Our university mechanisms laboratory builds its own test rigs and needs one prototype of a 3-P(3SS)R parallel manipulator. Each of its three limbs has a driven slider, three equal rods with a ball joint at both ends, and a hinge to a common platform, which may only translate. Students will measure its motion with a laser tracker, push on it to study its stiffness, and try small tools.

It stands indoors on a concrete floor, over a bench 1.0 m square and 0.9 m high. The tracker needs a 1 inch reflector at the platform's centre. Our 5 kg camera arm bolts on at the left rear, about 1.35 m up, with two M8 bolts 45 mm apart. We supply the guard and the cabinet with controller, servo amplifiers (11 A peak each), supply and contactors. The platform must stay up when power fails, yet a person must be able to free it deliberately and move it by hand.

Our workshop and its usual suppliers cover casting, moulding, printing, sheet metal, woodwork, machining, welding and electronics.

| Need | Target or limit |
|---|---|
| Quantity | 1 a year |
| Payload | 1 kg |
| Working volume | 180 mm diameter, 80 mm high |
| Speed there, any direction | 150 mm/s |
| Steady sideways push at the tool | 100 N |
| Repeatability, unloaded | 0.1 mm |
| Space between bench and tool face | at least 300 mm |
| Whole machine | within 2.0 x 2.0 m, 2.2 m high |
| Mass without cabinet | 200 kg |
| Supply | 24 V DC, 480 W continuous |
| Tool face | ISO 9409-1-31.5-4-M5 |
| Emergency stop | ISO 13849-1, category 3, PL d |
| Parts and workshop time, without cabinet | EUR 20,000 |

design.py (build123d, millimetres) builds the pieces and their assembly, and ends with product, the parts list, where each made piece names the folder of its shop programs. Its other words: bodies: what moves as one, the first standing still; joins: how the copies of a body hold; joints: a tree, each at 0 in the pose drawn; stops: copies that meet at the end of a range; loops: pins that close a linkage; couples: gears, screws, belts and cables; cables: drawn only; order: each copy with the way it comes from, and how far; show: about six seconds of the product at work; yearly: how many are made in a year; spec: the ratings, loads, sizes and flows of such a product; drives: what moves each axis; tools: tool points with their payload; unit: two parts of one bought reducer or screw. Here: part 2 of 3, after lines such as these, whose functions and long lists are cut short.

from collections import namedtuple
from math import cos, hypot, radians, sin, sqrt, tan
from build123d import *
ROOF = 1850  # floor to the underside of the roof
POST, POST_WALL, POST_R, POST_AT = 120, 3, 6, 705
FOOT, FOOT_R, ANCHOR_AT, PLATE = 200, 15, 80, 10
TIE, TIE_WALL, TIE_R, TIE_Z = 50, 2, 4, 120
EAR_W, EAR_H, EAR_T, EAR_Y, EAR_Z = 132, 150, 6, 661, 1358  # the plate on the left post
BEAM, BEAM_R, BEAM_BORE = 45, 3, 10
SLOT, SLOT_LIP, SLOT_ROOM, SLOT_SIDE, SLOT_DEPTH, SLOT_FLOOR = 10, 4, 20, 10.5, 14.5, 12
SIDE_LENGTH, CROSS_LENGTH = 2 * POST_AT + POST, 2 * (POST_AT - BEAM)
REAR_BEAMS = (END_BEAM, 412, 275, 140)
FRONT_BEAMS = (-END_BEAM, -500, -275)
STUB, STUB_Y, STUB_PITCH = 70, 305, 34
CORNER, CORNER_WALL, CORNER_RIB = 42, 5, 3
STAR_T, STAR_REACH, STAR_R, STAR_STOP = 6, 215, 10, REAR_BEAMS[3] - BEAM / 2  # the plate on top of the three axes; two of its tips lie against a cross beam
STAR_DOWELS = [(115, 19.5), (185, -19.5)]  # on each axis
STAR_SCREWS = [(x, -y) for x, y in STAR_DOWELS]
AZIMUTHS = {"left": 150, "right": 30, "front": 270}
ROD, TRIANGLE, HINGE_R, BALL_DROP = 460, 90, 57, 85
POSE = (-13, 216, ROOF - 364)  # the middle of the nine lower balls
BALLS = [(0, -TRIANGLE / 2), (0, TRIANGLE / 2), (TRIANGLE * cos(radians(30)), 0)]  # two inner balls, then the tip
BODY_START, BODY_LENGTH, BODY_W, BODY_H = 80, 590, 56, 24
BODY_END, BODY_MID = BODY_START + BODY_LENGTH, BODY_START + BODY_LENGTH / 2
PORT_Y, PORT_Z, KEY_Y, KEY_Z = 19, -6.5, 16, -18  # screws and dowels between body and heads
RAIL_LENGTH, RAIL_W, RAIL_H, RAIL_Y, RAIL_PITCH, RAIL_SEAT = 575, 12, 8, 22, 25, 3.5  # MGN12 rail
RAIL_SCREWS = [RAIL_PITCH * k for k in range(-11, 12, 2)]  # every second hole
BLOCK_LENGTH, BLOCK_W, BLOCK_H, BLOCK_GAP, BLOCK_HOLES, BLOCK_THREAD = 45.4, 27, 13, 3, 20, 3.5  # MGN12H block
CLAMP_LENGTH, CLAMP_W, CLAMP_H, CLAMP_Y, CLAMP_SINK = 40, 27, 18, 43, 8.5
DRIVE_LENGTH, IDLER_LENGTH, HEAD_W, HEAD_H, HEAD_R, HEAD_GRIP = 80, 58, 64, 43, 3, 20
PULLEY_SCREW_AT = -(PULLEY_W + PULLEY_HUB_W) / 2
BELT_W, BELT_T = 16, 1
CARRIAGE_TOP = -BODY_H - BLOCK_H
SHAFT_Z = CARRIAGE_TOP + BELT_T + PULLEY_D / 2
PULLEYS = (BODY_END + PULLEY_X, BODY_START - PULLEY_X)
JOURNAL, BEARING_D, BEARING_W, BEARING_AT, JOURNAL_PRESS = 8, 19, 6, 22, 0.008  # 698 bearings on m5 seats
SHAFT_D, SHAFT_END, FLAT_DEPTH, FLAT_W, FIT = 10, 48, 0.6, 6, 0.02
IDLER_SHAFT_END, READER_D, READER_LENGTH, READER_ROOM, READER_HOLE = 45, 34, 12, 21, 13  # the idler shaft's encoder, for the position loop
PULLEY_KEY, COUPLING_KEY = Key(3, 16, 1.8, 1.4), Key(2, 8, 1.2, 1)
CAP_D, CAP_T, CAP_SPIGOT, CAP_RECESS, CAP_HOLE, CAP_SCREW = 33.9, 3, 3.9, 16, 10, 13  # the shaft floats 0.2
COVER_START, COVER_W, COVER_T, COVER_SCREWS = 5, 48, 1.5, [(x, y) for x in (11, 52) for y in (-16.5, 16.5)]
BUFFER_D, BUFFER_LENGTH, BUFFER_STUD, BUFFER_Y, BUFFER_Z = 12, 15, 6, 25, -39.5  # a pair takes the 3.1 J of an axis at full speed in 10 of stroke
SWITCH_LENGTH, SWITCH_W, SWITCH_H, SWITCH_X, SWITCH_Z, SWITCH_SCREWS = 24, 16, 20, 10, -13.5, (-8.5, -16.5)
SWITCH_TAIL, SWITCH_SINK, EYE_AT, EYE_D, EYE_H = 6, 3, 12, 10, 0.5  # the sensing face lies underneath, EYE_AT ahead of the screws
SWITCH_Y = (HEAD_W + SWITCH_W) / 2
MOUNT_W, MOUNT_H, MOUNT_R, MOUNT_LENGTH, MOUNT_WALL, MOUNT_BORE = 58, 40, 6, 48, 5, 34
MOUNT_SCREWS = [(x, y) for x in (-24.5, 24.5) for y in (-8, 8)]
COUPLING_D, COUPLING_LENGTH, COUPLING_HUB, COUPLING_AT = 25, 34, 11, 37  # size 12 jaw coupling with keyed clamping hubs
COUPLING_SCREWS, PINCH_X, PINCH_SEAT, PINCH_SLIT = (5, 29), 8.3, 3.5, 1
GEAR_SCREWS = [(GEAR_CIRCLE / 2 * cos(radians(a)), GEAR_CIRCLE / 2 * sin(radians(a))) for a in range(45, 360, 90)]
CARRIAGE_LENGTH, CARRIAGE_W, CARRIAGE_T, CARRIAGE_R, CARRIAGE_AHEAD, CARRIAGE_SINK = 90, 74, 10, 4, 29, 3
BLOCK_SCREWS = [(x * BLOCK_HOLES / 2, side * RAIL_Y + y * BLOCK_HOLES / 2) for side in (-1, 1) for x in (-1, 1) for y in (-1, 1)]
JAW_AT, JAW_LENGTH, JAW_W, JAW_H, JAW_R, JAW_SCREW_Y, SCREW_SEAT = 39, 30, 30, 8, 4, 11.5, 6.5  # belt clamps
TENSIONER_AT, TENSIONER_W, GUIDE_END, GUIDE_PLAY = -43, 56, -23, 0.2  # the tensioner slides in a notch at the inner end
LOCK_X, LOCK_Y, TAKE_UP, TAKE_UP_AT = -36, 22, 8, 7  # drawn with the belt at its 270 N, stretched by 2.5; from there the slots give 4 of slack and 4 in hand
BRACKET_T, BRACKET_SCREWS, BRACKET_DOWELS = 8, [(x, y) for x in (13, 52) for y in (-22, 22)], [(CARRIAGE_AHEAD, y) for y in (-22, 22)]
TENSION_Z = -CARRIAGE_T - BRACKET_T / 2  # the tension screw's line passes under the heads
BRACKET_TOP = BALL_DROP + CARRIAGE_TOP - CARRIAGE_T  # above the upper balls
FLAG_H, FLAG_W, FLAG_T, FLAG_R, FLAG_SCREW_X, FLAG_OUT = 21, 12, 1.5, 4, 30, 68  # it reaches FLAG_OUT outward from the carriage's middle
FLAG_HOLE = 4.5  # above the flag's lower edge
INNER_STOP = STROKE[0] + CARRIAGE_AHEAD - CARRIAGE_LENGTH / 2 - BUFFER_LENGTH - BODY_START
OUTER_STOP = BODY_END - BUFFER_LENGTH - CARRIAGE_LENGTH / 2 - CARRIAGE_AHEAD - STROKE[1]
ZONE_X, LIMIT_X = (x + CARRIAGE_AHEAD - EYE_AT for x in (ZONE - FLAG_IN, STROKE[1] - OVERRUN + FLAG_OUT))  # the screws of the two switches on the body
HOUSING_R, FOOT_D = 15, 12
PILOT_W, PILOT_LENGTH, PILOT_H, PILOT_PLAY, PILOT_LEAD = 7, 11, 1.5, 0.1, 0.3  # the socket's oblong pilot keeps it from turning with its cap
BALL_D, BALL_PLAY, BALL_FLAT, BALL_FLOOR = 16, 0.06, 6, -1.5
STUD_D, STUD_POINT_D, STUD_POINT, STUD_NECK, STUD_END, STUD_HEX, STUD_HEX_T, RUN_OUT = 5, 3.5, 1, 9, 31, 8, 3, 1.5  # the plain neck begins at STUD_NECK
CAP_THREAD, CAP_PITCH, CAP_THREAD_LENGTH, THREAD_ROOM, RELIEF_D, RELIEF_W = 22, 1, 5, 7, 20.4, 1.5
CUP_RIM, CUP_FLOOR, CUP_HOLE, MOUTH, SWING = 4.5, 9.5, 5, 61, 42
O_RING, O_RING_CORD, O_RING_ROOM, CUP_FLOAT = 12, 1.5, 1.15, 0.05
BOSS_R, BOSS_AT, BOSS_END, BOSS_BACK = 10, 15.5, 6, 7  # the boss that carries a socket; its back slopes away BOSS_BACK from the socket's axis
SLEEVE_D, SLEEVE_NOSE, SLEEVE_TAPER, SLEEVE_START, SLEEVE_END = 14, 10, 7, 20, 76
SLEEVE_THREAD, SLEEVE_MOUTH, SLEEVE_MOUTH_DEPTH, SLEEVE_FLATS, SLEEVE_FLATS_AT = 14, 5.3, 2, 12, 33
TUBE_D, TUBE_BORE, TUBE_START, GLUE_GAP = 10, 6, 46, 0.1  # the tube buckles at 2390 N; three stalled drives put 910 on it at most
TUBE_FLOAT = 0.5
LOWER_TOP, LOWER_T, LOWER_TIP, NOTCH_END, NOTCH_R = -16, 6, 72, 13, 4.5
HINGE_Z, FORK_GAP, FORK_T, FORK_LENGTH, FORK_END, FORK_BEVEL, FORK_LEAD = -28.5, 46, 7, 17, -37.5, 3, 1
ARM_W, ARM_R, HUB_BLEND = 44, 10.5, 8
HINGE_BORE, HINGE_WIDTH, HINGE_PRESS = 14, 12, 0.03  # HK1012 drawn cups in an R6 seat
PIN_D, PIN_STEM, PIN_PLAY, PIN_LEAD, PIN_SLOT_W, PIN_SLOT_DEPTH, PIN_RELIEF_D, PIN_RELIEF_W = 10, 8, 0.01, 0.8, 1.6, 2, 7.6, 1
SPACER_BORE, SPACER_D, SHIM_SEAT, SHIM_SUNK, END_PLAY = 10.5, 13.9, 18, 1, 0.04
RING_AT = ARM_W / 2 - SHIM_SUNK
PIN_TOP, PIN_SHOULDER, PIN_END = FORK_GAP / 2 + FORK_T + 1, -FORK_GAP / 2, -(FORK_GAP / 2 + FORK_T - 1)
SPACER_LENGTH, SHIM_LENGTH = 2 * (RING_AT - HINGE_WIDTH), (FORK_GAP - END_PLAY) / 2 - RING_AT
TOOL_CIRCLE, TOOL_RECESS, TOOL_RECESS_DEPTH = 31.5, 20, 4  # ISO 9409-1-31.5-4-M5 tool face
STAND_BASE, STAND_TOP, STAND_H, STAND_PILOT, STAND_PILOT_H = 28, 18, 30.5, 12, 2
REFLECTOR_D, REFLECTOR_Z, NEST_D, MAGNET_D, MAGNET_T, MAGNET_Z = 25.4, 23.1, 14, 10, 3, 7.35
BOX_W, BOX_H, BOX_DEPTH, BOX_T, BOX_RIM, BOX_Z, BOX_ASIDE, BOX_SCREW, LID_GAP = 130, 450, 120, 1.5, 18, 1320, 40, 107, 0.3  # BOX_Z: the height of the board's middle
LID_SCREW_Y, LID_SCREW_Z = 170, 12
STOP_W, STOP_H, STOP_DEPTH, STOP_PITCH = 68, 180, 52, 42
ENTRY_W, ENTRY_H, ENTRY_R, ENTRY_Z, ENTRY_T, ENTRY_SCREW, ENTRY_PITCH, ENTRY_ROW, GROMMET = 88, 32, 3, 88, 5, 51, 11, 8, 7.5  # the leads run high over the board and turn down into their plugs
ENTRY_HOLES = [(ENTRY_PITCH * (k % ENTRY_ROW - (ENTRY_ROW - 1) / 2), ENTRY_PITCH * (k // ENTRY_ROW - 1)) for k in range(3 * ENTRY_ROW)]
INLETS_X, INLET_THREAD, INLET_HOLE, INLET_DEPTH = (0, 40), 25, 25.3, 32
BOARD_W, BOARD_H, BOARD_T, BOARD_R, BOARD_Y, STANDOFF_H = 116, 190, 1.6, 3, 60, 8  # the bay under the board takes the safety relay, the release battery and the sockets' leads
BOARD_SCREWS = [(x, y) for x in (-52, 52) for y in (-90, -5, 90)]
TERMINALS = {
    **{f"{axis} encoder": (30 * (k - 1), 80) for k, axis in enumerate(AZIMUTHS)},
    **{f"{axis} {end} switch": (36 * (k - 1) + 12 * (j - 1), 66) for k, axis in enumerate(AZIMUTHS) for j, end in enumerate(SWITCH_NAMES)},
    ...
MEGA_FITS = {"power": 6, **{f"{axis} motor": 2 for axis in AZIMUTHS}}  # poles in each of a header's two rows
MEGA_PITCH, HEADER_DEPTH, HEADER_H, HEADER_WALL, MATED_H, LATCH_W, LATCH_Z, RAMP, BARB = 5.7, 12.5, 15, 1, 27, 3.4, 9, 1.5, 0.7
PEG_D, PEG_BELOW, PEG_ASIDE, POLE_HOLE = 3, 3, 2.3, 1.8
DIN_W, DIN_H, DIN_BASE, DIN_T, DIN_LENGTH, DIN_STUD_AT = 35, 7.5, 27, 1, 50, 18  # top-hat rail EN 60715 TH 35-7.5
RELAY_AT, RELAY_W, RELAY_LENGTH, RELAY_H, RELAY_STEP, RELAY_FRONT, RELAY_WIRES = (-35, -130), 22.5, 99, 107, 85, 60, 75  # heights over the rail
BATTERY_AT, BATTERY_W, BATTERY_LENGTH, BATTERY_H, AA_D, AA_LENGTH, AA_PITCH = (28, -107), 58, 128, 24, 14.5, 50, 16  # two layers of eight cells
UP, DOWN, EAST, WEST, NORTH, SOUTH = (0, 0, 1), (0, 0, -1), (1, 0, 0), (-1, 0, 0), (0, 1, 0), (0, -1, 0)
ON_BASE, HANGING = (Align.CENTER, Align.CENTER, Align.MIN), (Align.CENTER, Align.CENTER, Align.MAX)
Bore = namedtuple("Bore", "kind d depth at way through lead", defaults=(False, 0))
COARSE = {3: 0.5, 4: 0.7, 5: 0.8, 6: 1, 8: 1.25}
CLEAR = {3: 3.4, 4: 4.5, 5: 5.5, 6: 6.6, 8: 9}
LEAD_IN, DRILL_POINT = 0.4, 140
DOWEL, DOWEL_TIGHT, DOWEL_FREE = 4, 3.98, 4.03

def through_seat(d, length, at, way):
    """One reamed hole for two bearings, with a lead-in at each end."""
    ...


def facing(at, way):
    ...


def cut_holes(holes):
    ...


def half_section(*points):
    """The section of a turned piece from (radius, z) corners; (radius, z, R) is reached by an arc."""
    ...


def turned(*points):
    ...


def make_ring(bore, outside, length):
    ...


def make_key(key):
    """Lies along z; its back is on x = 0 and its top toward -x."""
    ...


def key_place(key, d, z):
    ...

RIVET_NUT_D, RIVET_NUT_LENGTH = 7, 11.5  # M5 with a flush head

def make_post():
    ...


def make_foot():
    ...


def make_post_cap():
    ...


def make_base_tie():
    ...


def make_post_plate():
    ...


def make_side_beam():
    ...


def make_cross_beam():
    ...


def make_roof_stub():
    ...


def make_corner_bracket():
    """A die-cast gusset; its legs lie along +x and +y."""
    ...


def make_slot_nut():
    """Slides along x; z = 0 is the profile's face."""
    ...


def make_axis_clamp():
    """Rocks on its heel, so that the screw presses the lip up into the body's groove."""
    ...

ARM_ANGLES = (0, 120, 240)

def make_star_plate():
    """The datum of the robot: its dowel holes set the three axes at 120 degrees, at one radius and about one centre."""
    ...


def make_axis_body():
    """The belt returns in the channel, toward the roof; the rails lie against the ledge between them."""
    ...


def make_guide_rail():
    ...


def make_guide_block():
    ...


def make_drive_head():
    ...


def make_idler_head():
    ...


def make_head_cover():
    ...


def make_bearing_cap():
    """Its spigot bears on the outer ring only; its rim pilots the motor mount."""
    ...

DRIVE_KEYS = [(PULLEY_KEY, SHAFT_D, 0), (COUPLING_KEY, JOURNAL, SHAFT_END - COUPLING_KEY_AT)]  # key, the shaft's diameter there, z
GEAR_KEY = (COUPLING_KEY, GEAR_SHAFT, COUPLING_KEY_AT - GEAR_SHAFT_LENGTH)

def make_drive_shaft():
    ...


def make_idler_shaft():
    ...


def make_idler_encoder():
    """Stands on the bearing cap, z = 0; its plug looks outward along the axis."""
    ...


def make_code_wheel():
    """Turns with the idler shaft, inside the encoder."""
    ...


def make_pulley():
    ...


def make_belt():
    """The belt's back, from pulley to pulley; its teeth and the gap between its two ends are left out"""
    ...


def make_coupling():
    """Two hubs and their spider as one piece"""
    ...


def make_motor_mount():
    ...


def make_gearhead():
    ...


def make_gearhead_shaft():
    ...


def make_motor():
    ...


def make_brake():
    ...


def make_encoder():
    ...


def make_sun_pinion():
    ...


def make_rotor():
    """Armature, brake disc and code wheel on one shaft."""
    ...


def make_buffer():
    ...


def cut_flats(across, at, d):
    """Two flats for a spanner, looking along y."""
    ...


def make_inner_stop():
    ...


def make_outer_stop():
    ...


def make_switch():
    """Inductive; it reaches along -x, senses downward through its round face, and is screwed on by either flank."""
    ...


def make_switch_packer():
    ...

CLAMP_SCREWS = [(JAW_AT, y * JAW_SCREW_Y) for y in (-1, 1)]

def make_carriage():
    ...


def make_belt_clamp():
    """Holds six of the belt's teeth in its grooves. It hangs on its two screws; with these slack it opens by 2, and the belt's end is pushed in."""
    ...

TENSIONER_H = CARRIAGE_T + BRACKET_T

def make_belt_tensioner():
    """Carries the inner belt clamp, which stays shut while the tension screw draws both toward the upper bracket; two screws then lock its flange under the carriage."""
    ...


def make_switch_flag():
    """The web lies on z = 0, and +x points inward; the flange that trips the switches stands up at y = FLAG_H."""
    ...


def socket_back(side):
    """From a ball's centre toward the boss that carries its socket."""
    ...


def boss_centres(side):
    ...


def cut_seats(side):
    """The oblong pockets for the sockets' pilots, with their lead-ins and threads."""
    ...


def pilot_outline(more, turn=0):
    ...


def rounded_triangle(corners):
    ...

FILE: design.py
def make_boss(side, root):
    """A round boss from z = root, cut off square to the socket; the ball's centre is the origin."""
    with BuildPart() as boss:
        with BuildSketch(Plane.XY.offset(root)):
            with Locations((side * BOSS_AT, 0)):
                Circle(BOSS_R)
        extrude(amount=side * BOSS_END - root)
        split(bisect_by=Plane(origin=socket_back(side) * HOUSING_R, z_dir=socket_back(side)))
        inward = socket_back(side).rotate(Axis.Y, -90)
        split(bisect_by=Plane(origin=inward * -BOSS_BACK, z_dir=inward))
    return boss.part


BRACKET_HOLES = [*[Bore("drill", CLEAR[5], BRACKET_T, (x, y, BRACKET_TOP), DOWN, True) for x, y in BRACKET_SCREWS],
                 *[Bore("ream", DOWEL_FREE, BRACKET_T, (x, y, BRACKET_TOP), DOWN, True, LEAD_IN) for x, y in BRACKET_DOWELS],
                 Bore("tap", 4, 16, (BOSS_AT - BOSS_R, 0, BRACKET_TOP - BRACKET_T / 2), EAST),  # for the tension screw
                 *[Bore("drill", SCREW_SEAT, BRACKET_T, (x + CARRIAGE_AHEAD, y, BRACKET_TOP), DOWN, True) for x, y in CLAMP_SCREWS]]  # the belt is changed with the bracket on


def bracket_outline():
    near, far, tip = boss_centres(1)
    return rounded_triangle([near, tip, far])


def make_upper_bracket():
    with BuildPart() as bracket:
        extrude(Pos(0, 0, BRACKET_TOP) * bracket_outline(), BRACKET_T, DOWN)
        with Locations(*BALLS):
            add(make_boss(1, BRACKET_TOP - BRACKET_T))
        cut_holes(BRACKET_HOLES)
        cut_seats(1)
    return bracket.part


FORK_HOLES = [Bore("ream", PIN_D, FORK_T, (0, FORK_GAP / 2 + FORK_T, HINGE_Z), SOUTH, True, LEAD_IN), Bore("ream", PIN_STEM, FORK_T, (0, -FORK_GAP / 2, HINGE_Z), SOUTH, True)]


def lower_corners():
    near, far, _ = boss_centres(-1)
    return [near, (LOWER_TIP, 0), far]


def lower_notch():
    """Takes the platform's arm; it is open toward -x."""
    with BuildSketch() as notch:
        with Locations((NOTCH_END, 0)):
            RectangleRounded(NOTCH_END + BOSS_AT + BOSS_R + 2 * NOTCH_R, FORK_GAP, NOTCH_R, align=(Align.MAX, Align.CENTER))
    return notch.sketch


def make_lower_block():
    with BuildPart() as block:
        with BuildSketch(Plane.XY.offset(LOWER_TOP)):
            add(rounded_triangle(lower_corners()))
            add(lower_notch(), mode=Mode.SUBTRACT)
        extrude(amount=LOWER_T, dir=DOWN)
        with Locations(*BALLS):
            add(make_boss(-1, LOWER_TOP))
        with Locations(*[(0, y * (FORK_GAP + FORK_T) / 2, LOWER_TOP - LOWER_T) for y in (-1, 1)]):
            Box(FORK_LENGTH, FORK_T, LOWER_TOP - LOWER_T - FORK_END, align=HANGING)
        chamfer(block.edges().filter_by(Axis.Y).group_by(Axis.Z)[0], FORK_BEVEL)
        with BuildSketch(Plane.YZ):
            with Locations((0, FORK_END)):
                Trapezoid(FORK_GAP + 2 * FORK_LEAD, FORK_LEAD, 45, align=(Align.CENTER, Align.MIN))
        extrude(amount=FORK_LENGTH / 2, both=True, mode=Mode.SUBTRACT)
        cut_holes(FORK_HOLES)
        cut_seats(-1)
    return block.part


FOOT_AT = sqrt(HOUSING_R**2 - (FOOT_D / 2) ** 2)
SOCKET_COUNTERSINK = 9


def make_socket():
    """The back half of the ball's housing; the rod leaves toward +z."""
    foot, pilot, sink = -HOUSING_R, (PILOT_LENGTH - PILOT_PLAY) / 2, (SOCKET_COUNTERSINK - CLEAR[4]) / 2
    with BuildPart() as socket:
        revolve(half_section((CLEAR[4] / 2, foot - PILOT_H), (pilot, foot - PILOT_H), (pilot, foot), (FOOT_D / 2, foot), (FOOT_D / 2, -FOOT_AT),
                             (HOUSING_R, 0, -HOUSING_R), (CAP_THREAD / 2, 0), (CAP_THREAD / 2, -THREAD_ROOM), (BALL_D / 2, -THREAD_ROOM), (BALL_D / 2, -CUP_FLOOR),
                             (SOCKET_COUNTERSINK / 2, -CUP_FLOOR), (CLEAR[4] / 2, -CUP_FLOOR - sink)), Axis.Z)
        with BuildSketch(Plane.XY.offset(foot)):
            Circle(FOOT_D / 2)
            add(pilot_outline(-PILOT_PLAY, 90), mode=Mode.SUBTRACT)
        extrude(amount=-PILOT_H, mode=Mode.SUBTRACT)
    return socket.part


SEAT_R = (BALL_D + BALL_PLAY) / 2
CUP_D = BALL_D - 0.1
CUP_SEAT = [(sqrt(SEAT_R**2 - CUP_RIM**2), -CUP_RIM), (CUP_HOLE / 2, -sqrt(SEAT_R**2 - (CUP_HOLE / 2) ** 2))]


def make_socket_cup():
    """The O-ring in its rebate presses it on the ball and takes up the play; the hole holds grease."""
    back, rebate = CUP_FLOAT - CUP_FLOOR, O_RING_ROOM - CUP_FLOOR
    with BuildPart() as cup:
        revolve(half_section((CUP_HOLE / 2, back), (O_RING / 2, back), (O_RING / 2, rebate), (CUP_D / 2, rebate), (CUP_D / 2, -CUP_RIM), CUP_SEAT[0], (*CUP_SEAT[1], SEAT_R)), Axis.Z)
    return cup.part


def make_o_ring():
    with BuildPart() as ring:
        Torus((O_RING + O_RING_CORD) / 2, O_RING_CORD / 2)
    return ring.part


CAP_LIP = (SEAT_R * sin(radians(MOUTH)), SEAT_R * cos(radians(MOUTH)))
CAP_BRIM = (HOUSING_R * sin(radians(SWING + 11)), HOUSING_R * cos(radians(SWING + 11)))
SPANNER_HOLES = [Bore("drill", 2.5, 2.5, way * HOUSING_R, -way) for way in (Vector(UP).rotate(Axis.Y, a) for a in (-72, 72))]  # for a pin spanner


def make_socket_cap():
    """The front half of the housing: it covers the ball's equator, and its cone lets the stud swing."""
    thread, end = CAP_THREAD / 2, -CAP_THREAD_LENGTH
    with BuildPart() as cap:
        revolve(half_section((SEAT_R, end), (thread - 0.7, end), (thread, end + 0.7), (thread, -RELIEF_W), (RELIEF_D / 2, -RELIEF_W), (RELIEF_D / 2, 0), (HOUSING_R, 0),
                             (*CAP_BRIM, -HOUSING_R), CAP_LIP, (SEAT_R, 0, SEAT_R)), Axis.Z)
        cut_holes(SPANNER_HOLES)
    return cap.part


BALL_MOUTH = sqrt(BALL_D**2 - BALL_FLAT**2) / 2


def make_ball():
    r = BALL_D / 2
    return turned((0, -r), (r, 0, -r), (BALL_FLAT / 2, BALL_MOUTH, -r), (STUD_D / 2, BALL_MOUTH), (STUD_D / 2, BALL_FLOOR), (0, BALL_FLOOR))


def make_ball_stud():
    """Its point bottoms in the ball and its hexagon is the sleeve's shoulder, so an end that is unscrewed goes back to the same length."""
    r, tip = STUD_D / 2, STUD_POINT_D / 2
    with BuildPart() as stud:
        revolve(half_section((0, BALL_FLOOR), (tip, BALL_FLOOR), (tip, STUD_POINT - r + tip), (r, STUD_POINT), (r, STUD_END - 0.6), (r - 0.6, STUD_END), (0, STUD_END)), Axis.Z)
        with BuildSketch(Plane.XY.offset(SLEEVE_START)):
            RegularPolygon(STUD_HEX / 2, 6, major_radius=False)
        extrude(amount=-STUD_HEX_T)
    return stud.part


def make_rod_sleeve():
    """Screws onto the stud, up to its collar, and is bonded over the tube."""
    seat, core, thread_end, mouth_end = (TUBE_D + GLUE_GAP) / 2, (STUD_D - COARSE[STUD_D]) / 2, SLEEVE_START + SLEEVE_THREAD, SLEEVE_START + SLEEVE_MOUTH_DEPTH
    with BuildPart() as sleeve:
        revolve(half_section((SLEEVE_MOUTH / 2, SLEEVE_START), (SLEEVE_NOSE / 2, SLEEVE_START), (SLEEVE_D / 2, SLEEVE_START + SLEEVE_TAPER), (SLEEVE_D / 2, SLEEVE_END - 1), (SLEEVE_D / 2 - 1, SLEEVE_END),
                             (seat + 0.3, SLEEVE_END), (seat, SLEEVE_END - 0.3), (seat, TUBE_START), (core, TUBE_START), (core, thread_end), (STUD_D / 2, thread_end), (STUD_D / 2, mouth_end),
                             (SLEEVE_MOUTH / 2, mouth_end)), Axis.Z)
        cut_flats(SLEEVE_FLATS, SLEEVE_FLATS_AT, SLEEVE_D)
    return sleeve.part


# ---------------------------------------------------------------- platform

PLATFORM_TOP, PLATFORM_FACE = HINGE_Z + ARM_R, HINGE_Z - ARM_R
PLATFORM_HOLES = [
    Bore("drill", CLEAR[5], 2 * ARM_R, (0, 0, PLATFORM_FACE), UP, True), Bore("sink", 10, 12, (0, 0, PLATFORM_FACE), UP),
    Bore("sink", TOOL_RECESS, TOOL_RECESS_DEPTH, (0, 0, PLATFORM_FACE), UP, lead=LEAD_IN),
    *[Bore("tap", 5, 10, (TOOL_CIRCLE / 2 * cos(radians(a)), TOOL_CIRCLE / 2 * sin(radians(a)), PLATFORM_FACE), UP) for a in range(45, 360, 90)],
    Bore("ream", 5, 6, (TOOL_CIRCLE / 2, 0, PLATFORM_FACE), UP, lead=LEAD_IN),
    Bore("sink", STAND_PILOT, STAND_PILOT_H + 0.3, (0, 0, PLATFORM_TOP), DOWN, lead=0.3),
]


def arm_holes(angle):
    """One seat through the arm for both bearings, and a recess for a shim at each end."""
    place, across = lambda y: Vector(HINGE_R, y, HINGE_Z).rotate(Axis.Z, angle), Vector(SOUTH).rotate(Axis.Z, angle)
    return [*[Bore("sink", SHIM_SEAT, SHIM_SUNK, place(side * ARM_W / 2), across * side) for side in (1, -1)], *through_seat(HINGE_BORE - HINGE_PRESS, 2 * RING_AT, place(RING_AT), across)]


def platform_outline(reach):
    with BuildSketch() as outline:
        with PolarLocations(0, 3):
            Rectangle(reach, ARM_W, align=(Align.MIN, Align.CENTER))
        fillet([v for v in outline.vertices() if hypot(v.X, v.Y) < ARM_W], HUB_BLEND)
    return outline.sketch


def make_platform():
    with BuildPart() as platform:
        extrude(Pos(0, 0, PLATFORM_FACE) * platform_outline(HINGE_R), 2 * ARM_R, UP)
        with Locations((0, 0, HINGE_Z)), PolarLocations(HINGE_R, 3):
            Cylinder(ARM_R, ARM_W, rotation=(90, 0, 0))
        cut_holes([hole for angle in ARM_ANGLES for hole in arm_holes(angle)] + PLATFORM_HOLES)
    return platform.part


PIN_HOLE = Bore("tap", 5, 10.5, (0, 0, PIN_END), UP)


def pin_blank(stock):
    """With that much on its two radii for grinding."""
    stem, race, relief = (PIN_STEM - FIT) / 2 + stock, (PIN_D - PIN_PLAY) / 2 + stock, PIN_SHOULDER - PIN_RELIEF_W
    with BuildPart() as pin:
        revolve(half_section((0, PIN_END), (stem - PIN_LEAD / 2, PIN_END), (stem, PIN_END + PIN_LEAD), (stem, relief), (PIN_RELIEF_D / 2, relief), (PIN_RELIEF_D / 2, PIN_SHOULDER),
                             (race - 0.3, PIN_SHOULDER), (race, PIN_SHOULDER + PIN_LEAD), (race, PIN_TOP), (0, PIN_TOP)), Axis.Z)
        cut_holes([PIN_HOLE])
        with Locations((0, 0, PIN_TOP)):
            Box(2 * PIN_D, PIN_SLOT_W, PIN_SLOT_DEPTH, align=HANGING, mode=Mode.SUBTRACT)
    return pin.part


def make_hinge_pin():
    """Induction-hardened and ground: the needles run on it. A screw from the far side draws its shoulder against the far ear; its other end floats in the near ear."""
    return pin_blank(0)


def make_hinge_spacer():
    """The two cups are pressed in against it, and it holds their grease."""
    return make_ring(SPACER_BORE, SPACER_D, SPACER_LENGTH)


def make_hinge_shim():
    """A bronze thrust ring, bonded in the arm's recess; each pair is faced to leave END_PLAY in its fork."""
    return make_ring(SPACER_BORE, SHIM_SEAT - GLUE_GAP, SHIM_LENGTH)


CUP_WALL, CUP_LIP = 0.5, 0.8  # of the drawn cup


def make_needle_cup():
    lip, race, rim, far = PIN_D / 2 + 0.3, HINGE_BORE / 2 - CUP_WALL, HINGE_BORE / 2, HINGE_WIDTH - CUP_LIP
    return turned((lip, 0), (rim, 0), (rim, HINGE_WIDTH), (lip, HINGE_WIDTH), (lip, far), (race, far), (race, CUP_LIP), (lip, CUP_LIP))


def make_needle_cage():
    """The needles and their cage as one ring"""
    bore, race, near = PIN_D / 2, HINGE_BORE / 2 - CUP_WALL - 0.03, CUP_LIP + 0.1
    return turned((bore, near), (race, near), (race, HINGE_WIDTH - near), (bore, HINGE_WIDTH - near))


STAND_PILOT_D, STAND_HOLE = STAND_PILOT - 0.1, Bore("tap", 5, 11, (0, 0, -STAND_PILOT_H), UP)
MAGNET_FLOOR, MAGNET_SEAT = MAGNET_Z - PLATFORM_TOP - 0.15, MAGNET_D + GLUE_GAP


def make_reflector_stand():
    """The reflector lies on the rim of the nest, drawn down by a magnet, which is bonded while it clings to the seated ball over a 0.05 shim."""
    with BuildPart() as stand:
        revolve(half_section((0, -STAND_PILOT_H), (STAND_PILOT_D / 2, -STAND_PILOT_H), (STAND_PILOT_D / 2, 0), (STAND_BASE / 2, 0), (STAND_BASE / 2, 3), (STAND_TOP / 2, STAND_H),
                             (NEST_D / 2, STAND_H), (NEST_D / 2, MAGNET_FLOOR + MAGNET_T), (MAGNET_SEAT / 2, MAGNET_FLOOR + MAGNET_T), (MAGNET_SEAT / 2, MAGNET_FLOOR), (0, MAGNET_FLOOR)), Axis.Z)
        cut_holes([STAND_HOLE])
    return stand.part


def make_reflector():
    r = REFLECTOR_D / 2
    return turned((0, -r), (r, 0, -r), (9, sqrt(r * r - 81), -r), (7, sqrt(r * r - 81)), (0, 0))


def make_reflector_ring():
    seat = sqrt((REFLECTOR_D / 2) ** 2 - 81)
    return turned((7, seat), (9, seat), (10, seat + 1), (10, seat + 4), (8, seat + 7), (7, seat + 7))


# ---------------------------------------------------------------- junction box: its back lies on z = 0, y is up

BOX_CORNER = 2 * BOX_T + 0.5  # the flanges stop this far from each corner
CLINCH_HOLE, LID_HOLE = 4.2, 4  # for M3 clinch nuts and standoffs; the lid's holes allow for its bends
DIN_STUDS = [(RELAY_AT[0] + x * DIN_STUD_AT, RELAY_AT[1]) for x in (-1, 1)]
BOX_BACK_HOLES = [*[(CLEAR[5], -BOX_ASIDE, BOARD_Y + y * BOX_SCREW) for y in (-1, 1)], *[(CLINCH_HOLE, x, BOARD_Y + y) for x, y in BOARD_SCREWS], *[(5, x, y) for x, y in DIN_STUDS]]
BOX_NUT_HOLES = [*[Bore("drill", CLINCH_HOLE, BOX_T, (x * BOX_W / 2, y * LID_SCREW_Y, LID_SCREW_Z), (-x, 0, 0), True) for x in (-1, 1) for y in (-1, 1)],
                 *[Bore("drill", CLINCH_HOLE, BOX_T, (x * ENTRY_SCREW, BOX_H / 2, ENTRY_Z), SOUTH, True) for x in (-1, 1)]]


def channel_section(width, height):
    """Sheet bent to a U, with an inner radius of one thickness."""
    with BuildSketch() as section:
        RectangleRounded(width, 2 * height, 2 * BOX_T, align=(Align.CENTER, Align.MIN))
        with Locations((0, BOX_T)):
            RectangleRounded(width - 2 * BOX_T, 2 * height, BOX_T, align=(Align.CENTER, Align.MIN), mode=Mode.SUBTRACT)
        Rectangle(width, height, align=(Align.CENTER, Align.MIN), mode=Mode.INTERSECT)
    return section.sketch


def make_junction_box():
    with BuildPart() as box:
        extrude(Plane.YZ * channel_section(BOX_H, BOX_DEPTH), BOX_W / 2 - BOX_CORNER, both=True)
        extrude(Plane.XZ * channel_section(BOX_W, BOX_RIM), BOX_H / 2 - BOX_CORNER, both=True)
        with BuildSketch(Plane.XZ.offset(-BOX_H / 2)):
            with Locations((0, ENTRY_Z)):
                RectangleRounded(ENTRY_W, ENTRY_H, ENTRY_R)
        extrude(amount=BOX_T, mode=Mode.SUBTRACT)
        cut_holes([*BOX_NUT_HOLES, *[Bore("drill", d, BOX_T, (x, y, 0), UP, True) for d, x, y in BOX_BACK_HOLES],
                   *[Bore("drill", INLET_HOLE, BOX_T, (x, -BOX_H / 2, ENTRY_Z), NORTH, True) for x in INLETS_X]])
    return box.part


LID_W, LID_DEPTH = BOX_W + 2 * BOX_T, BOX_DEPTH + LID_GAP - BOX_T
LID_HOLE_Z = BOX_DEPTH + LID_GAP + BOX_T - LID_SCREW_Z


def make_box_lid():
    with BuildPart() as lid:
        extrude(Plane.XZ * channel_section(LID_W, LID_DEPTH), BOX_H / 2, both=True)
        cut_holes([Bore("drill", LID_HOLE, BOX_T, (x * LID_W / 2, y * LID_SCREW_Y, LID_HOLE_Z), (-x, 0, 0), True) for x in (-1, 1) for y in (-1, 1)])
    return lid.part


def make_junction_board():
    with BuildPart() as board:
        with BuildSketch():
            RectangleRounded(BOARD_W, BOARD_H, BOARD_R)
            with Locations(*BOARD_SCREWS):
                Circle(3.2 / 2, mode=Mode.SUBTRACT)
            for name, poles in MEGA_FITS.items():
                with Locations(TERMINALS[name]), Locations(*peg_places(poles)):
                    Circle(PEG_D / 2, mode=Mode.SUBTRACT)
                with Locations(TERMINALS[name]), Locations((0, PEG_BELOW - MEGA_PITCH / 2)), GridLocations(MEGA_PITCH, MEGA_PITCH, poles, 2):
                    Circle(POLE_HOLE / 2, mode=Mode.SUBTRACT)
        extrude(amount=BOARD_T)
    return board.part


def peg_places(poles):
    return [(x * (poles * MEGA_PITCH / 2 + PEG_ASIDE), -PEG_BELOW) for x in (-1, 1)]


def header_outline(poles, less):
    """Keyed by one cut corner."""
    with BuildSketch() as outline:
        Rectangle(poles * MEGA_PITCH + 0.6 - 2 * less, HEADER_DEPTH - 2 * less)
        chamfer(outline.vertices().group_by(Axis.Y)[-1].sort_by(Axis.X)[0], 1)
    return outline.sketch


def make_header(poles):
    wall = -HEADER_DEPTH / 2
    with BuildPart() as header:
        extrude(header_outline(poles, 0), HEADER_H)
        extrude(Pos(0, 0, HEADER_H) * header_outline(poles, HEADER_WALL), -10, mode=Mode.SUBTRACT)
        with BuildSketch(Plane.YZ):
            Polygon((wall, LATCH_Z), (wall, LATCH_Z + 4), (wall - RAMP, LATCH_Z + 1), (wall - RAMP, LATCH_Z), align=None)
        extrude(amount=LATCH_W / 2, both=True)
        with Locations(*peg_places(poles)):
            Box(2 * PEG_ASIDE, PEG_D + 1, 2, align=ON_BASE)
            Cylinder(PEG_D / 2 - 0.05, 3, align=HANGING)
    return header.part


def make_plug(poles):
    """Drawn in its header; the latch rocks on its root, and a finger presses its upper end."""
    wall, root = -HEADER_DEPTH / 2, MATED_H - 6
    inner, hook = wall - RAMP - 0.1, wall - RAMP + BARB
    with BuildPart() as plug:
        extrude(Pos(0, 0, HEADER_H) * header_outline(poles, 0), MATED_H - HEADER_H)
        extrude(Pos(0, 0, HEADER_H) * header_outline(poles, HEADER_WALL + 0.1), -9.5)
        with BuildSketch(Plane.YZ):
            Polygon((wall, root), (wall, root + 1.5), (inner, root + 1.5), (inner, MATED_H), (inner - 1, MATED_H), (inner - 1, LATCH_Z - 2.5), (inner, LATCH_Z - 2.5), (hook, LATCH_Z - 0.6),
                    (hook, LATCH_Z - 0.05), (inner, LATCH_Z - 0.05), (inner, root), align=None)
        extrude(amount=LATCH_W, both=True)
    return plug.part


def make_din_rail():
    half = [(DIN_BASE / 2, 0), (DIN_BASE / 2, DIN_H - DIN_T), (DIN_W / 2, DIN_H - DIN_T), (DIN_W / 2, DIN_H), (DIN_BASE / 2 - DIN_T, DIN_H), (DIN_BASE / 2 - DIN_T, DIN_T)]
    with BuildPart() as rail:
        with BuildSketch(Plane.YZ):
            Polygon(*half, *[(-y, z) for y, z in half[::-1]], align=None)
        extrude(amount=DIN_LENGTH / 2, both=True)
        cut_holes([Bore("drill", 5.3, DIN_T, (x * DIN_STUD_AT, 0, 0), UP, True) for x in (-1, 1)])
    return rail.part


def make_safety_relay():
    """Lies on the rail's top, z = 0, between the two studs, and clips under its lips; the terminals are at both ends, with their screws to the front."""
    clip, lip, foot, end = DIN_W / 2 + 0.1, -DIN_T - 0.05, -4, RELAY_LENGTH / 2
    half = [(clip - 1, 0), (clip - 1, 14), (clip, 14), (clip, lip), (clip - 0.1 - BARB, lip), (clip - 0.1 - BARB, lip - 0.5), (clip, foot), (clip + 1.5, foot), (clip + 1.5, 14), (clip + 3, 14), (clip + 3, foot),
            (end, foot), (end, RELAY_STEP), (RELAY_FRONT / 2, RELAY_STEP), (RELAY_FRONT / 2, RELAY_H)]
    with BuildPart() as relay:
        with BuildSketch(Plane.YZ):
            Polygon(*half, *[(-y, z) for y, z in half[::-1]], align=None)
        extrude(amount=RELAY_W / 2, both=True)
        with Locations(*[(0, y * (end + RELAY_FRONT / 2) / 2, RELAY_STEP) for y in (-1, 1)]), GridLocations(5, 9, 4, 2):
            Cylinder(2, 3, align=HANGING, mode=Mode.SUBTRACT)
    return relay.part


def make_release_battery():
    """Sixteen cells in their holders; the upper eight show."""
    with BuildPart() as battery:
        Box(BATTERY_W, BATTERY_LENGTH, BATTERY_H, align=ON_BASE)
        with Locations((0, 0, BATTERY_H)), GridLocations(0, AA_PITCH, 1, 8):
            Cylinder(AA_D / 2, AA_LENGTH, rotation=(0, 90, 0))
    return battery.part


def make_cable_entry():
    with BuildPart() as entry:
        with BuildSketch():
            RectangleRounded(2 * ENTRY_SCREW + 12, ENTRY_H + 8, 4)
            with Locations(*ENTRY_HOLES):
                Circle(GROMMET / 2, mode=Mode.SUBTRACT)
            with GridLocations(2 * ENTRY_SCREW, 0, 2, 1):
                Circle(CLEAR[3] / 2, mode=Mode.SUBTRACT)
        extrude(amount=ENTRY_T)
    return entry.part


def make_inlet():
    """A keyed round socket; its shoulder bears on z = 0 and its solder cups look along -z."""
    with BuildPart() as inlet:
        revolve(half_section((0, -INLET_DEPTH), (11, -INLET_DEPTH), (11, -14), (INLET_THREAD / 2, -14), (INLET_THREAD / 2, 0), (14, 0), (14, 2.5), (9.5, 2.5), (9.5, -16), (0, -16)), Axis.Z)
        with Locations((9, 0, -16)):
            Box(2, 2, 16, align=ON_BASE)
    return inlet.part


def make_stop_station():
    with BuildPart() as station:
        with BuildSketch():
            RectangleRounded(STOP_W, STOP_H, 6)
        extrude(amount=STOP_DEPTH)
        with BuildSketch():
            SlotCenterToCenter(2 * BOX_SCREW, 16, rotation=90)
            with GridLocations(0, 2 * BOX_SCREW, 1, 2):
                Circle(CLEAR[5] / 2, mode=Mode.SUBTRACT)
        extrude(amount=4)
        with Locations(facing((20, STOP_H / 2, STOP_DEPTH / 2), NORTH)):
            Cylinder(8, 18, align=ON_BASE)
    return station.part


def make_stop_button():
    return turned((0, 0), (14, 0), (14, 12), (20, 14), (20, 21), (0, 27, -40))


def make_push_button():
    return turned((0, 0), (14.5, 0), (14.5, 9), (13.5, 10), (11.5, 10), (11.5, 8), (0, 8))


# ---------------------------------------------------------------- standard parts

CAP_HEADS = {3: (5.5, 2.5), 4: (7, 3), 5: (8.5, 4), 8: (13, 6)}  # head and key
BUTTON_HEADS = {3: (5.7, 1.65, 2), 5: (9.5, 2.75, 3)}
FLANGE_D = 11.8  # ISO 7380-2 M5
SUNK_HEADS = {3: (6.72, 2), 4: (8.96, 2.5)}


def make_screw(d, length, head, key, top):
    with BuildPart() as screw:
        revolve(half_section((0, -length), (0.38 * d, -length), (d / 2, 0.12 * d - length), *head, (0, top)), Axis.Z)
        with BuildSketch(Plane.XY.offset(top)):
            RegularPolygon(key / 2, 6, major_radius=False)
        extrude(amount=-0.4 * d, mode=Mode.SUBTRACT)
    return screw.part


def make_cap_screw(d, length):
    head, key = CAP_HEADS[d]
    return make_screw(d, length, [(d / 2, 0), (head / 2, 0), (head / 2, 0.9 * d), (0.45 * head, d)], key, d)


def make_button_screw(d, length):
    head, high, key = BUTTON_HEADS[d]
    return make_screw(d, length, [(d / 2, 0), (head / 2, 0), (head / 2, 0.15 * high), (0.65 * key, high, -0.6 * head)], key, high)


def make_flanged_screw(d, length):
    head, high, key = BUTTON_HEADS[d]
    return make_screw(d, length, [(d / 2, 0), (FLANGE_D / 2, 0), (FLANGE_D / 2, 1), (head / 2, 1), (0.65 * key, high, -0.6 * head)], key, high)


def make_sunk_screw(d, length):
    head, key = SUNK_HEADS[d]
    return make_screw(d, length, [(d / 2, (d - head) / 2), (head / 2, 0)], key, 0)


def make_set_screw(d, length):
    return make_screw(d, length, [(d / 2, 0)], d / 2, 0)


def make_nut(d, flats, high):
    with BuildPart() as nut:
        with BuildSketch():
            RegularPolygon(flats / 2, 6, major_radius=False)
        extrude(amount=high)
        Cylinder(d / 2, high, align=ON_BASE, mode=Mode.SUBTRACT)
    return nut.part


def make_clinch_nut():
    return turned((1.5, -0.9), (CLINCH_HOLE / 2, -0.9), (CLINCH_HOLE / 2, 0), (3.15, 0), (3.15, 1.5), (1.5, 1.5))


def make_clinch_stud(d, length):
    return turned((0, 0), (d / 2, 0), (d / 2, length - 0.12 * d), (0.38 * d, length), (0, length))


def make_dowel(d, length):
    return turned((0, 0), (0.4 * d, 0), (d / 2, 0.1 * d), (d / 2, length - 0.1 * d), (0.4 * d, length), (0, length))


def make_magnet():
    return turned((0, 0), (MAGNET_D / 2, 0), (MAGNET_D / 2, MAGNET_T), (0, MAGNET_T))


# ---------------------------------------------------------------- where everything stands


def point(place, *at):
    return (place * Location(at or (0, 0, 0))).position


def way(place, direction):
    return point(place, *direction) - place.position


def slider_for(azimuth, centre):
    """The radius of a carriage's inner balls when the platform's middle is at centre."""
    along, across, z = Vector(centre).rotate(Axis.Z, -azimuth)
    return along + HINGE_R + sqrt(ROD**2 - across**2 - (ROOF - BALL_DROP - z) ** 2)


def beam_crossings(azimuth):
    """(x, side) on an axis of its four clamps, each under the slot of a cross beam."""
    beams = REAR_BEAMS[2:] if azimuth < 180 else FRONT_BEAMS[1:]
    return [((y - side * CLAMP_Y * cos(radians(azimuth))) / sin(radians(azimuth)), side) for y in beams for side in (-1, 1)]


ACROSS, TURNED, FLIPPED = Rot(90, 0, 0), Rot(0, 0, 180), Rot(180, 0, 0)
POSTS = [Location((x * POST_AT, y * POST_AT, 0), (0, 0, 90 - 90 * y)) for y in (1, -1) for x in (-1, 1)]
TIES = [Rot(0, 0, a) * Pos(POST_AT, 0, TIE_Z) * ACROSS for a in (0, 90, 180, 270)]
ROOF_MID, ROOF_TOP = ROOF + BEAM / 2, ROOF + BEAM
CROSS_BEAMS = REAR_BEAMS + FRONT_BEAMS
CORNERS = [Plane((x * CROSS_LENGTH / 2, y + inward * BEAM / 2, ROOF_MID), (-x, 0, 0), (0, 0, -x * inward)).location
           for y in CROSS_BEAMS for inward in [-1 if y > 0 else 1] for x in (-1, 1)]
CROSS_LEG, SIDE_LEG = Plane((BEAM / 2, 0, 0), EAST, NORTH).location, Plane((0, BEAM / 2, 0), NORTH, EAST).location
ROOF_BOLTS = [post * Pos(x * BEAM / 2, 0, ROOF) for post in POSTS for x in (-1, 1)]
STUB_X = POST_AT + BEAM / 2
STUB_BOLTS = [Plane((x * STUB_X, STUB_Y + y * STUB_PITCH / 2, ROOF), NORTH, DOWN).location for x in (-1, 1) for y in (-1, 1)]

AXES = [Location((0, 0, ROOF), (0, 0, a)) for a in AZIMUTHS.values()]
STAR = AXES[2]
AXIS_CLAMPS = [axis * Location((x, side * CLAMP_Y, 0), (0, 0, 90 - 90 * side)) for axis, a in zip(AXES, AZIMUTHS.values()) for x, side in beam_crossings(a)]
RAILS = [axis * Pos(BODY_MID, y * RAIL_Y, -BODY_H) for axis in AXES for y in (-1, 1)]
DRIVE_HEADS, IDLER_HEADS = [axis * Pos(BODY_END, 0, 0) for axis in AXES], [axis * Pos(BODY_START, 0, 0) * TURNED for axis in AXES]

HEADS = [head for pair in zip(DRIVE_HEADS, IDLER_HEADS) for head in pair]
SHAFTS = [axis * Pos(x, 0, SHAFT_Z) * ACROSS for axis in AXES for x in PULLEYS]  # z points to the motor's side, -y down
SHAFT_SIDES = [shaft * side for shaft in SHAFTS for side in (Location(), FLIPPED)]
MOUNTS = [shaft * Pos(0, 0, HEAD_W / 2) for shaft in SHAFTS[::2]]
READERS = [shaft * Pos(0, 0, HEAD_W / 2 + CAP_T) for shaft in SHAFTS[1::2]]
MOTORS = [mount * Pos(0, 0, MOUNT_LENGTH) for mount in MOUNTS]
INNER_SWITCHES = [head * Pos(SWITCH_X, -SWITCH_Y, 0) for head in IDLER_HEADS]
ZONE_SWITCHES, OUTER_SWITCHES = ([axis * Pos(x, SWITCH_Y, 0) * TURNED for axis in AXES] for x in (ZONE_X, LIMIT_X))
STOPS = [head * facing((0, y * BUFFER_Y, BUFFER_Z), WEST) for head in HEADS for y in (-1, 1)]  # on each axis two outer, then two inner
OUTER_STOPS, INNER_STOPS = ([at for n, at in enumerate(STOPS) if n // 2 % 2 == end] for end in (0, 1))

SLIDERS = [slider_for(a, POSE) for a in AZIMUTHS.values()]
CARRIAGES = [axis * Pos(x + CARRIAGE_AHEAD, 0, CARRIAGE_TOP) for axis, x in zip(AXES, SLIDERS)]
FLAGS = [carriage * Plane((0, CARRIAGE_W / 2, -CARRIAGE_T / 2 - FLAG_HOLE), WEST, NORTH).location for carriage in CARRIAGES]
TENSIONERS = [carriage * Pos(TENSIONER_AT, 0) for carriage in CARRIAGES]
BRACKETS = [axis * Pos(x, 0, -BALL_DROP) for axis, x in zip(AXES, SLIDERS)]
BLOCKS = [Location(POSE, (0, 0, a)) * Pos(HINGE_R, 0, 0) for a in AZIMUTHS.values()]
SOCKETS = [end * Plane((x, y, 0), socket_back(side).cross(Vector(NORTH)), -socket_back(side)).location for bracket, block in zip(BRACKETS, BLOCKS) for x, y in BALLS for end, side in ((bracket, 1), (block, -1))]
RODS = [facing(upper.position, lower.position - upper.position) for upper, lower in zip(SOCKETS[::2], SOCKETS[1::2])]
ROD_ENDS = [rod * end for rod in RODS for end in (Location(), Pos(0, 0, ROD) * FLIPPED)]
HINGES = [block * facing((0, 0, HINGE_Z), NORTH) for block in BLOCKS]
HINGE_BEARINGS = [hinge * side * Pos(0, 0, -RING_AT) for hinge in HINGES for side in (Location(), FLIPPED)]
PLATFORM = Location(POSE, (0, 0, AZIMUTHS["front"]))

BOX = POSTS[0] * Plane((-BOX_ASIDE, POST / 2, BOX_Z - BOARD_Y), WEST, NORTH).location
STOP = POSTS[2] * Plane((0, POST / 2, BOX_Z), WEST, NORTH).location
POST_SCREWS = [at * Pos(0, y * BOX_SCREW) for at in (BOX * Pos(-BOX_ASIDE, BOARD_Y), STOP) for y in (-1, 1)]
BOX_NUTS = [BOX * facing(hole.at, hole.way) * Pos(0, 0, BOX_T) for hole in BOX_NUT_HOLES]
BOARD = BOX * Pos(0, BOARD_Y, STANDOFF_H)
HEADERS = [BOARD * Pos(*TERMINALS[name], BOARD_T) for name in MEGA_FITS]  # the power header, then the three motors'
RELAY = BOX * Pos(*RELAY_AT, BOX_T + DIN_H)
BUTTONS = [STOP * Pos(0, STOP_PITCH * (1.5 - k), STOP_DEPTH) for k in range(4)]
ENTRY = BOX * Plane((0, BOX_H / 2, ENTRY_Z), EAST, NORTH).location
INLETS = [BOX * facing((x, -BOX_H / 2, ENTRY_Z), SOUTH) for x in INLETS_X]

if __name__ == "__main__":
    post, foot, post_cap, base_tie, side_beam, cross_beam = make_post(), make_foot(), make_post_cap(), make_base_tie(), make_side_beam(), make_cross_beam()
    roof_stub, corner_bracket, slot_nut, axis_clamp, axis_body = make_roof_stub(), make_corner_bracket(), make_slot_nut(), make_axis_clamp(), make_axis_body()
    rail, guide_block, drive_head, idler_head, head_cover = make_guide_rail(), make_guide_block(), make_drive_head(), make_idler_head(), make_head_cover()
    bearing_cap, drive_shaft, idler_shaft, pulley, belt = make_bearing_cap(), make_drive_shaft(), make_idler_shaft(), make_pulley(), make_belt()
    coupling, motor_mount, gearhead, gearhead_shaft = make_coupling(), make_motor_mount(), make_gearhead(), make_gearhead_shaft()
    motor, rotor, brake, encoder, buffer, switch = make_motor(), make_rotor(), make_brake(), make_encoder(), make_buffer(), make_switch()
    sun_pinion, pulley_key, coupling_key, packer, push_button = make_sun_pinion(), make_key(PULLEY_KEY), make_key(COUPLING_KEY), make_switch_packer(), make_push_button()
    carriage, belt_clamp, tensioner, flag, upper_bracket = make_carriage(), make_belt_clamp(), make_belt_tensioner(), make_switch_flag(), make_upper_bracket()
    socket, cup, socket_cap, ball, sleeve = make_socket(), make_socket_cup(), make_socket_cap(), make_ball(), make_rod_sleeve()
    o_ring, stud, clinch_nut, rivet_nut = make_o_ring(), make_ball_stud(), make_clinch_nut(), make_ring(5, RIVET_NUT_D, RIVET_NUT_LENGTH)
    lower_block, hinge_pin, hinge_spacer, hinge_shim, inlet = make_lower_block(), make_hinge_pin(), make_hinge_spacer(), make_hinge_shim(), make_inlet()
    tube, inner_ring, outer_ring = make_ring(TUBE_BORE, TUBE_D, ROD - 2 * (TUBE_START + TUBE_FLOAT)), make_ring(JOURNAL, 11.5, BEARING_W), make_ring(12, BEARING_D, BEARING_W)
    hinge_inner, hinge_outer, standoff = make_needle_cage(), make_needle_cup(), make_ring(3, CLINCH_HOLE, STANDOFF_H)
    hinge_screw, dowel = make_flanged_screw(5, 10), make_dowel(DOWEL, 12)
    idler_encoder, code_wheel = make_idler_encoder(), make_code_wheel()
    inner_stop, outer_stop, inlet_nut, din_stud, din_nut = make_inner_stop(), make_outer_stop(), make_nut(INLET_THREAD, 30, 4), make_clinch_stud(5, 10), make_nut(5, 8, 4.7)
    motor_header, motor_plug = make_header(MEGA_FITS["left motor"]), make_plug(MEGA_FITS["left motor"])
    cap_screw = {size: make_cap_screw(*size) for size in ((8, 40), (8, 20), (8, 16), (5, 35), (5, 16), (4, 55), (4, 45), (4, 16), (3, 25), (3, 20), (3, 16), (3, 10))}
    button_screw = {size: make_button_screw(*size) for size in ((5, 16), (3, 8), (3, 6))}
    sunk_3, sunk_4, set_screw = make_sunk_screw(3, 10), make_sunk_screw(4, 14), make_set_screw(3, 4)

    assembly = Compound(children=[
        *[at * Pos(0, 0, PLATE) * post for at in POSTS],  # Post
        *[at * foot for at in POSTS],  # Foot
        *[at * Pos(0, 0, ROOF - PLATE) * post_cap for at in POSTS],  # Post cap
        *[at * base_tie for at in TIES],  # Base tie
        Location((-POST_AT - POST / 2, EAR_Y, EAR_Z)) * ACROSS * make_post_plate(),  # Post plate-1
        *[Pos(x * POST_AT, 0, ROOF_MID) * ACROSS * side_beam for x in (-1, 1)],  # Side beam
        *[Location((0, y, ROOF_MID), (0, 90, 0)) * cross_beam for y in CROSS_BEAMS],  # Cross beam
        *[Pos(x * STUB_X, STUB_Y, ROOF - BEAM / 2) * FLIPPED * ACROSS * roof_stub for x in (-1, 1)],  # Roof stub
        *[at * corner_bracket for at in CORNERS],  # Corner bracket
        *[at * leg * Pos(0, 0, CORNER_WALL) * cap_screw[8, 16] for at in CORNERS for leg in (CROSS_LEG, SIDE_LEG)],  # Corner screw
        *[at * leg * slot_nut for at in CORNERS for leg in (CROSS_LEG, SIDE_LEG)],  # Slot nut
        *[at * slot_nut for at in STUB_BOLTS],  # Slot nut
        *[Pos(at.position) * FLIPPED * slot_nut for at in AXIS_CLAMPS],  # Slot nut
        *[at * Pos(0, 0, BEAM - SLOT_DEPTH) * cap_screw[8, 40] for at in ROOF_BOLTS + STUB_BOLTS],  # Roof bolt
        *[at * axis_clamp for at in AXIS_CLAMPS],  # Axis clamp
        *[at * Pos(0, 0, CLAMP_SINK - CLAMP_H) * FLIPPED * cap_screw[8, 20] for at in AXIS_CLAMPS],  # Clamp screw
        STAR * make_star_plate(),  # Star plate-1
        *[at * Pos(x, y, -6) * dowel for at in AXES for x, y in STAR_DOWELS],  # Star dowel
        *[at * Pos(x, y, STAR_T) * cap_screw[5, 16] for at in AXES for x, y in STAR_SCREWS],  # Star screw

        *[at * Pos(BODY_MID, 0, 0) * axis_body for at in AXES],  # Axis body
        *[at * rail for at in RAILS],  # Guide rail
        *[at * Pos(x, 0, -RAIL_SEAT) * FLIPPED * cap_screw[3, 10] for at in RAILS for x in RAIL_SCREWS],  # Rail screw
        *[at * drive_head for at in DRIVE_HEADS],  # Drive head
        *[at * idler_head for at in IDLER_HEADS],  # Idler head
        *[at * facing((-6, y * KEY_Y, KEY_Z), EAST) * dowel for at in HEADS for y in (-1, 1)],  # Head dowel
        *[at * facing((HEAD_GRIP, y * PORT_Y, PORT_Z), EAST) * cap_screw[5, 35] for at in HEADS for y in (-1, 1)],  # Head screw
        *[at * Pos(0, 0, -HEAD_H - COVER_T) * head_cover for at in HEADS],  # Head cover
        *[at * Pos(x, y, -HEAD_H - COVER_T) * FLIPPED * button_screw[3, 8] for at in HEADS for x, y in COVER_SCREWS],  # Cover screw
        *[at * outer_stop for at in OUTER_STOPS],  # Outer stop
        *[at * inner_stop for at in INNER_STOPS],  # Inner stop
        *[at * Pos(0, 0, (OUTER_STOP, INNER_STOP)[n // 2 % 2]) * buffer for n, at in enumerate(STOPS)],  # Buffer
        *[at * drive_shaft for at in SHAFTS[::2]],  # Drive shaft
        *[at * idler_shaft for at in SHAFTS[1::2]],  # Idler shaft
        *[at * pulley for at in SHAFTS],  # Pulley
        *[at * key_place(*DRIVE_KEYS[0]) * pulley_key for at in SHAFTS[::2]],  # Pulley key
        *[at * facing((0, FLAT_DEPTH - SHAFT_D / 2 - 4, PULLEY_SCREW_AT), SOUTH) * set_screw for at in SHAFTS],  # Pulley screw
        *[at * Pos(0, 0, BEARING_AT) * inner_ring for at in SHAFT_SIDES],  # Shaft bearing inner
        *[at * Pos(0, 0, BEARING_AT) * outer_ring for at in SHAFT_SIDES],  # Shaft bearing outer
        *[at * Pos(0, 0, HEAD_W / 2) * bearing_cap for at in SHAFT_SIDES],  # Bearing cap
        *[at * Pos(x * CAP_SCREW, 0, HEAD_W / 2 + CAP_T - 0.04) * sunk_3 for at in SHAFT_SIDES for x in (-1, 1)],  # Bearing cap screw
        *[at * idler_encoder for at in READERS],  # Idler encoder
        *[at * code_wheel for at in READERS],  # Code wheel
        *[at * Pos(0, y * CAP_SCREW, READER_LENGTH) * cap_screw[3, 20] for at in READERS for y in (-1, 1)],  # Encoder screw
        *[at * Pos(BODY_MID, 0, SHAFT_Z) * ACROSS * belt for at in AXES],  # Belt
        *[at * Pos(0, 0, COUPLING_AT) * coupling for at in SHAFTS[::2]],  # Coupling
        *[at * coupling_key for shaft, drive in zip(SHAFTS[::2], MOTORS) for at in (shaft * key_place(*DRIVE_KEYS[1]), drive * key_place(*GEAR_KEY))],  # Coupling key
        *[at * facing((PINCH_X, -PINCH_SEAT, COUPLING_AT + z), SOUTH) * cap_screw[3, 10] for at in SHAFTS[::2] for z in COUPLING_SCREWS],  # Coupling screw
        *[at * motor_mount for at in MOUNTS],  # Motor mount
        *[at * Pos(x, y) * cap_screw[4, 55] for at in MOTORS for x, y in MOUNT_SCREWS],  # Mount screw
        *[at * gearhead for at in MOTORS],  # Gearhead
        *[at * gearhead_shaft for at in MOTORS],  # Gearhead shaft
        *[at * sun_pinion for at in MOTORS],  # Sun pinion
        *[at * motor for at in MOTORS],  # Motor
        *[at * rotor for at in MOTORS],  # Rotor
        *[at * brake for at in MOTORS],  # Brake
        *[at * encoder for at in MOTORS],  # Encoder
        *[at * Pos(x, y, -MOUNT_WALL) * FLIPPED * cap_screw[3, 10] for at in MOTORS for x, y in GEAR_SCREWS],  # Gearhead screw
        *[at * switch for at in OUTER_SWITCHES],  # Limit switch
        *[at * switch for at in INNER_SWITCHES],  # Home switch
        *[at * facing((BODY_START - SWITCH_X, SWITCH_Y + SWITCH_W / 2 - SWITCH_SINK, z), NORTH) * cap_screw[3, 20] for at in AXES for z in SWITCH_SCREWS],  # Switch screw
        *[at * switch for at in ZONE_SWITCHES],  # Zone switch
        *[at * Pos(x, HEAD_W / 2, 0) * ACROSS * packer for at in AXES for x in (ZONE_X, LIMIT_X)],  # Switch packer
        *[at * facing((x, SWITCH_Y + SWITCH_W / 2 - SWITCH_SINK, z), NORTH) * cap_screw[3, 25] for at in AXES for x in (ZONE_X, LIMIT_X) for z in SWITCH_SCREWS],  # Packer screw

        *[at * carriage for at in CARRIAGES],  # Carriage
        *[at * Pos(0, y * RAIL_Y, BLOCK_H) * guide_block for at in CARRIAGES for y in (-1, 1)],  # Guide block
        *[at * Pos(x, y, CARRIAGE_SINK - CARRIAGE_T) * FLIPPED * cap_screw[3, 10] for at in CARRIAGES for x, y in BLOCK_SCREWS],  # Block screw
        *[at * Pos(x, 0, BELT_T) * belt_clamp for at in CARRIAGES for x in (JAW_AT, TENSIONER_AT)],  # Belt clamp
        *[at * Pos(x, y, CARRIAGE_SINK - CARRIAGE_T) * FLIPPED * cap_screw[3, 16] for at in CARRIAGES for x, y in CLAMP_SCREWS],  # Belt screw
        *[at * tensioner for at in TENSIONERS],  # Belt tensioner
        *[at * Pos(0, y * JAW_SCREW_Y, CARRIAGE_SINK - TENSIONER_H) * FLIPPED * cap_screw[3, 25] for at in TENSIONERS for y in (-1, 1)],  # Tensioner screw
        *[at * Pos(LOCK_X, y * LOCK_Y, -TENSIONER_H) * FLIPPED * cap_screw[4, 16] for at in CARRIAGES for y in (-1, 1)],  # Lock screw
        *[at * facing((-JAW_LENGTH / 2, 0, TENSION_Z), WEST) * cap_screw[4, 45] for at in TENSIONERS],  # Tension screw
        *[at * flag for at in FLAGS],  # Switch flag
        *[at * Pos(x * FLAG_SCREW_X, FLAG_HOLE, FLAG_T) * button_screw[3, 8] for at in FLAGS for x in (-1, 1)],  # Flag screw
        *[at * upper_bracket for at in BRACKETS],  # Upper bracket
        *[at * Pos(x, y, BRACKET_TOP - 5) * dowel for at in BRACKETS for x, y in BRACKET_DOWELS],  # Bracket dowel
        *[at * Pos(x, y, BRACKET_TOP - BRACKET_T) * FLIPPED * cap_screw[5, 16] for at in BRACKETS for x, y in BRACKET_SCREWS],  # Bracket screw

        *[at * socket for at in SOCKETS],  # Socket
        *[at * Pos(0, 0, -CUP_FLOOR - 0.02) * sunk_4 for at in SOCKETS],  # Socket screw
        *[at * Pos(0, 0, O_RING_ROOM / 2 - CUP_FLOOR) * o_ring for at in SOCKETS],  # Cup ring
        *[at * cup for at in SOCKETS],  # Socket cup
        *[at * socket_cap for at in SOCKETS],  # Socket cap
        *[at * ball for at in ROD_ENDS],  # Ball
        *[at * stud for at in ROD_ENDS],  # Ball stud
        *[at * sleeve for at in ROD_ENDS],  # Rod sleeve
        *[at * Pos(0, 0, TUBE_START + TUBE_FLOAT) * tube for at in RODS],  # Rod tube

        *[at * lower_block for at in BLOCKS],  # Lower block
        *[at * hinge_pin for at in HINGES],  # Hinge pin
        *[at * Pos(0, 0, -SPACER_LENGTH / 2) * hinge_spacer for at in HINGES],  # Hinge spacer
        *[at * FLIPPED * hinge_shim for at in HINGE_BEARINGS],  # Hinge shim
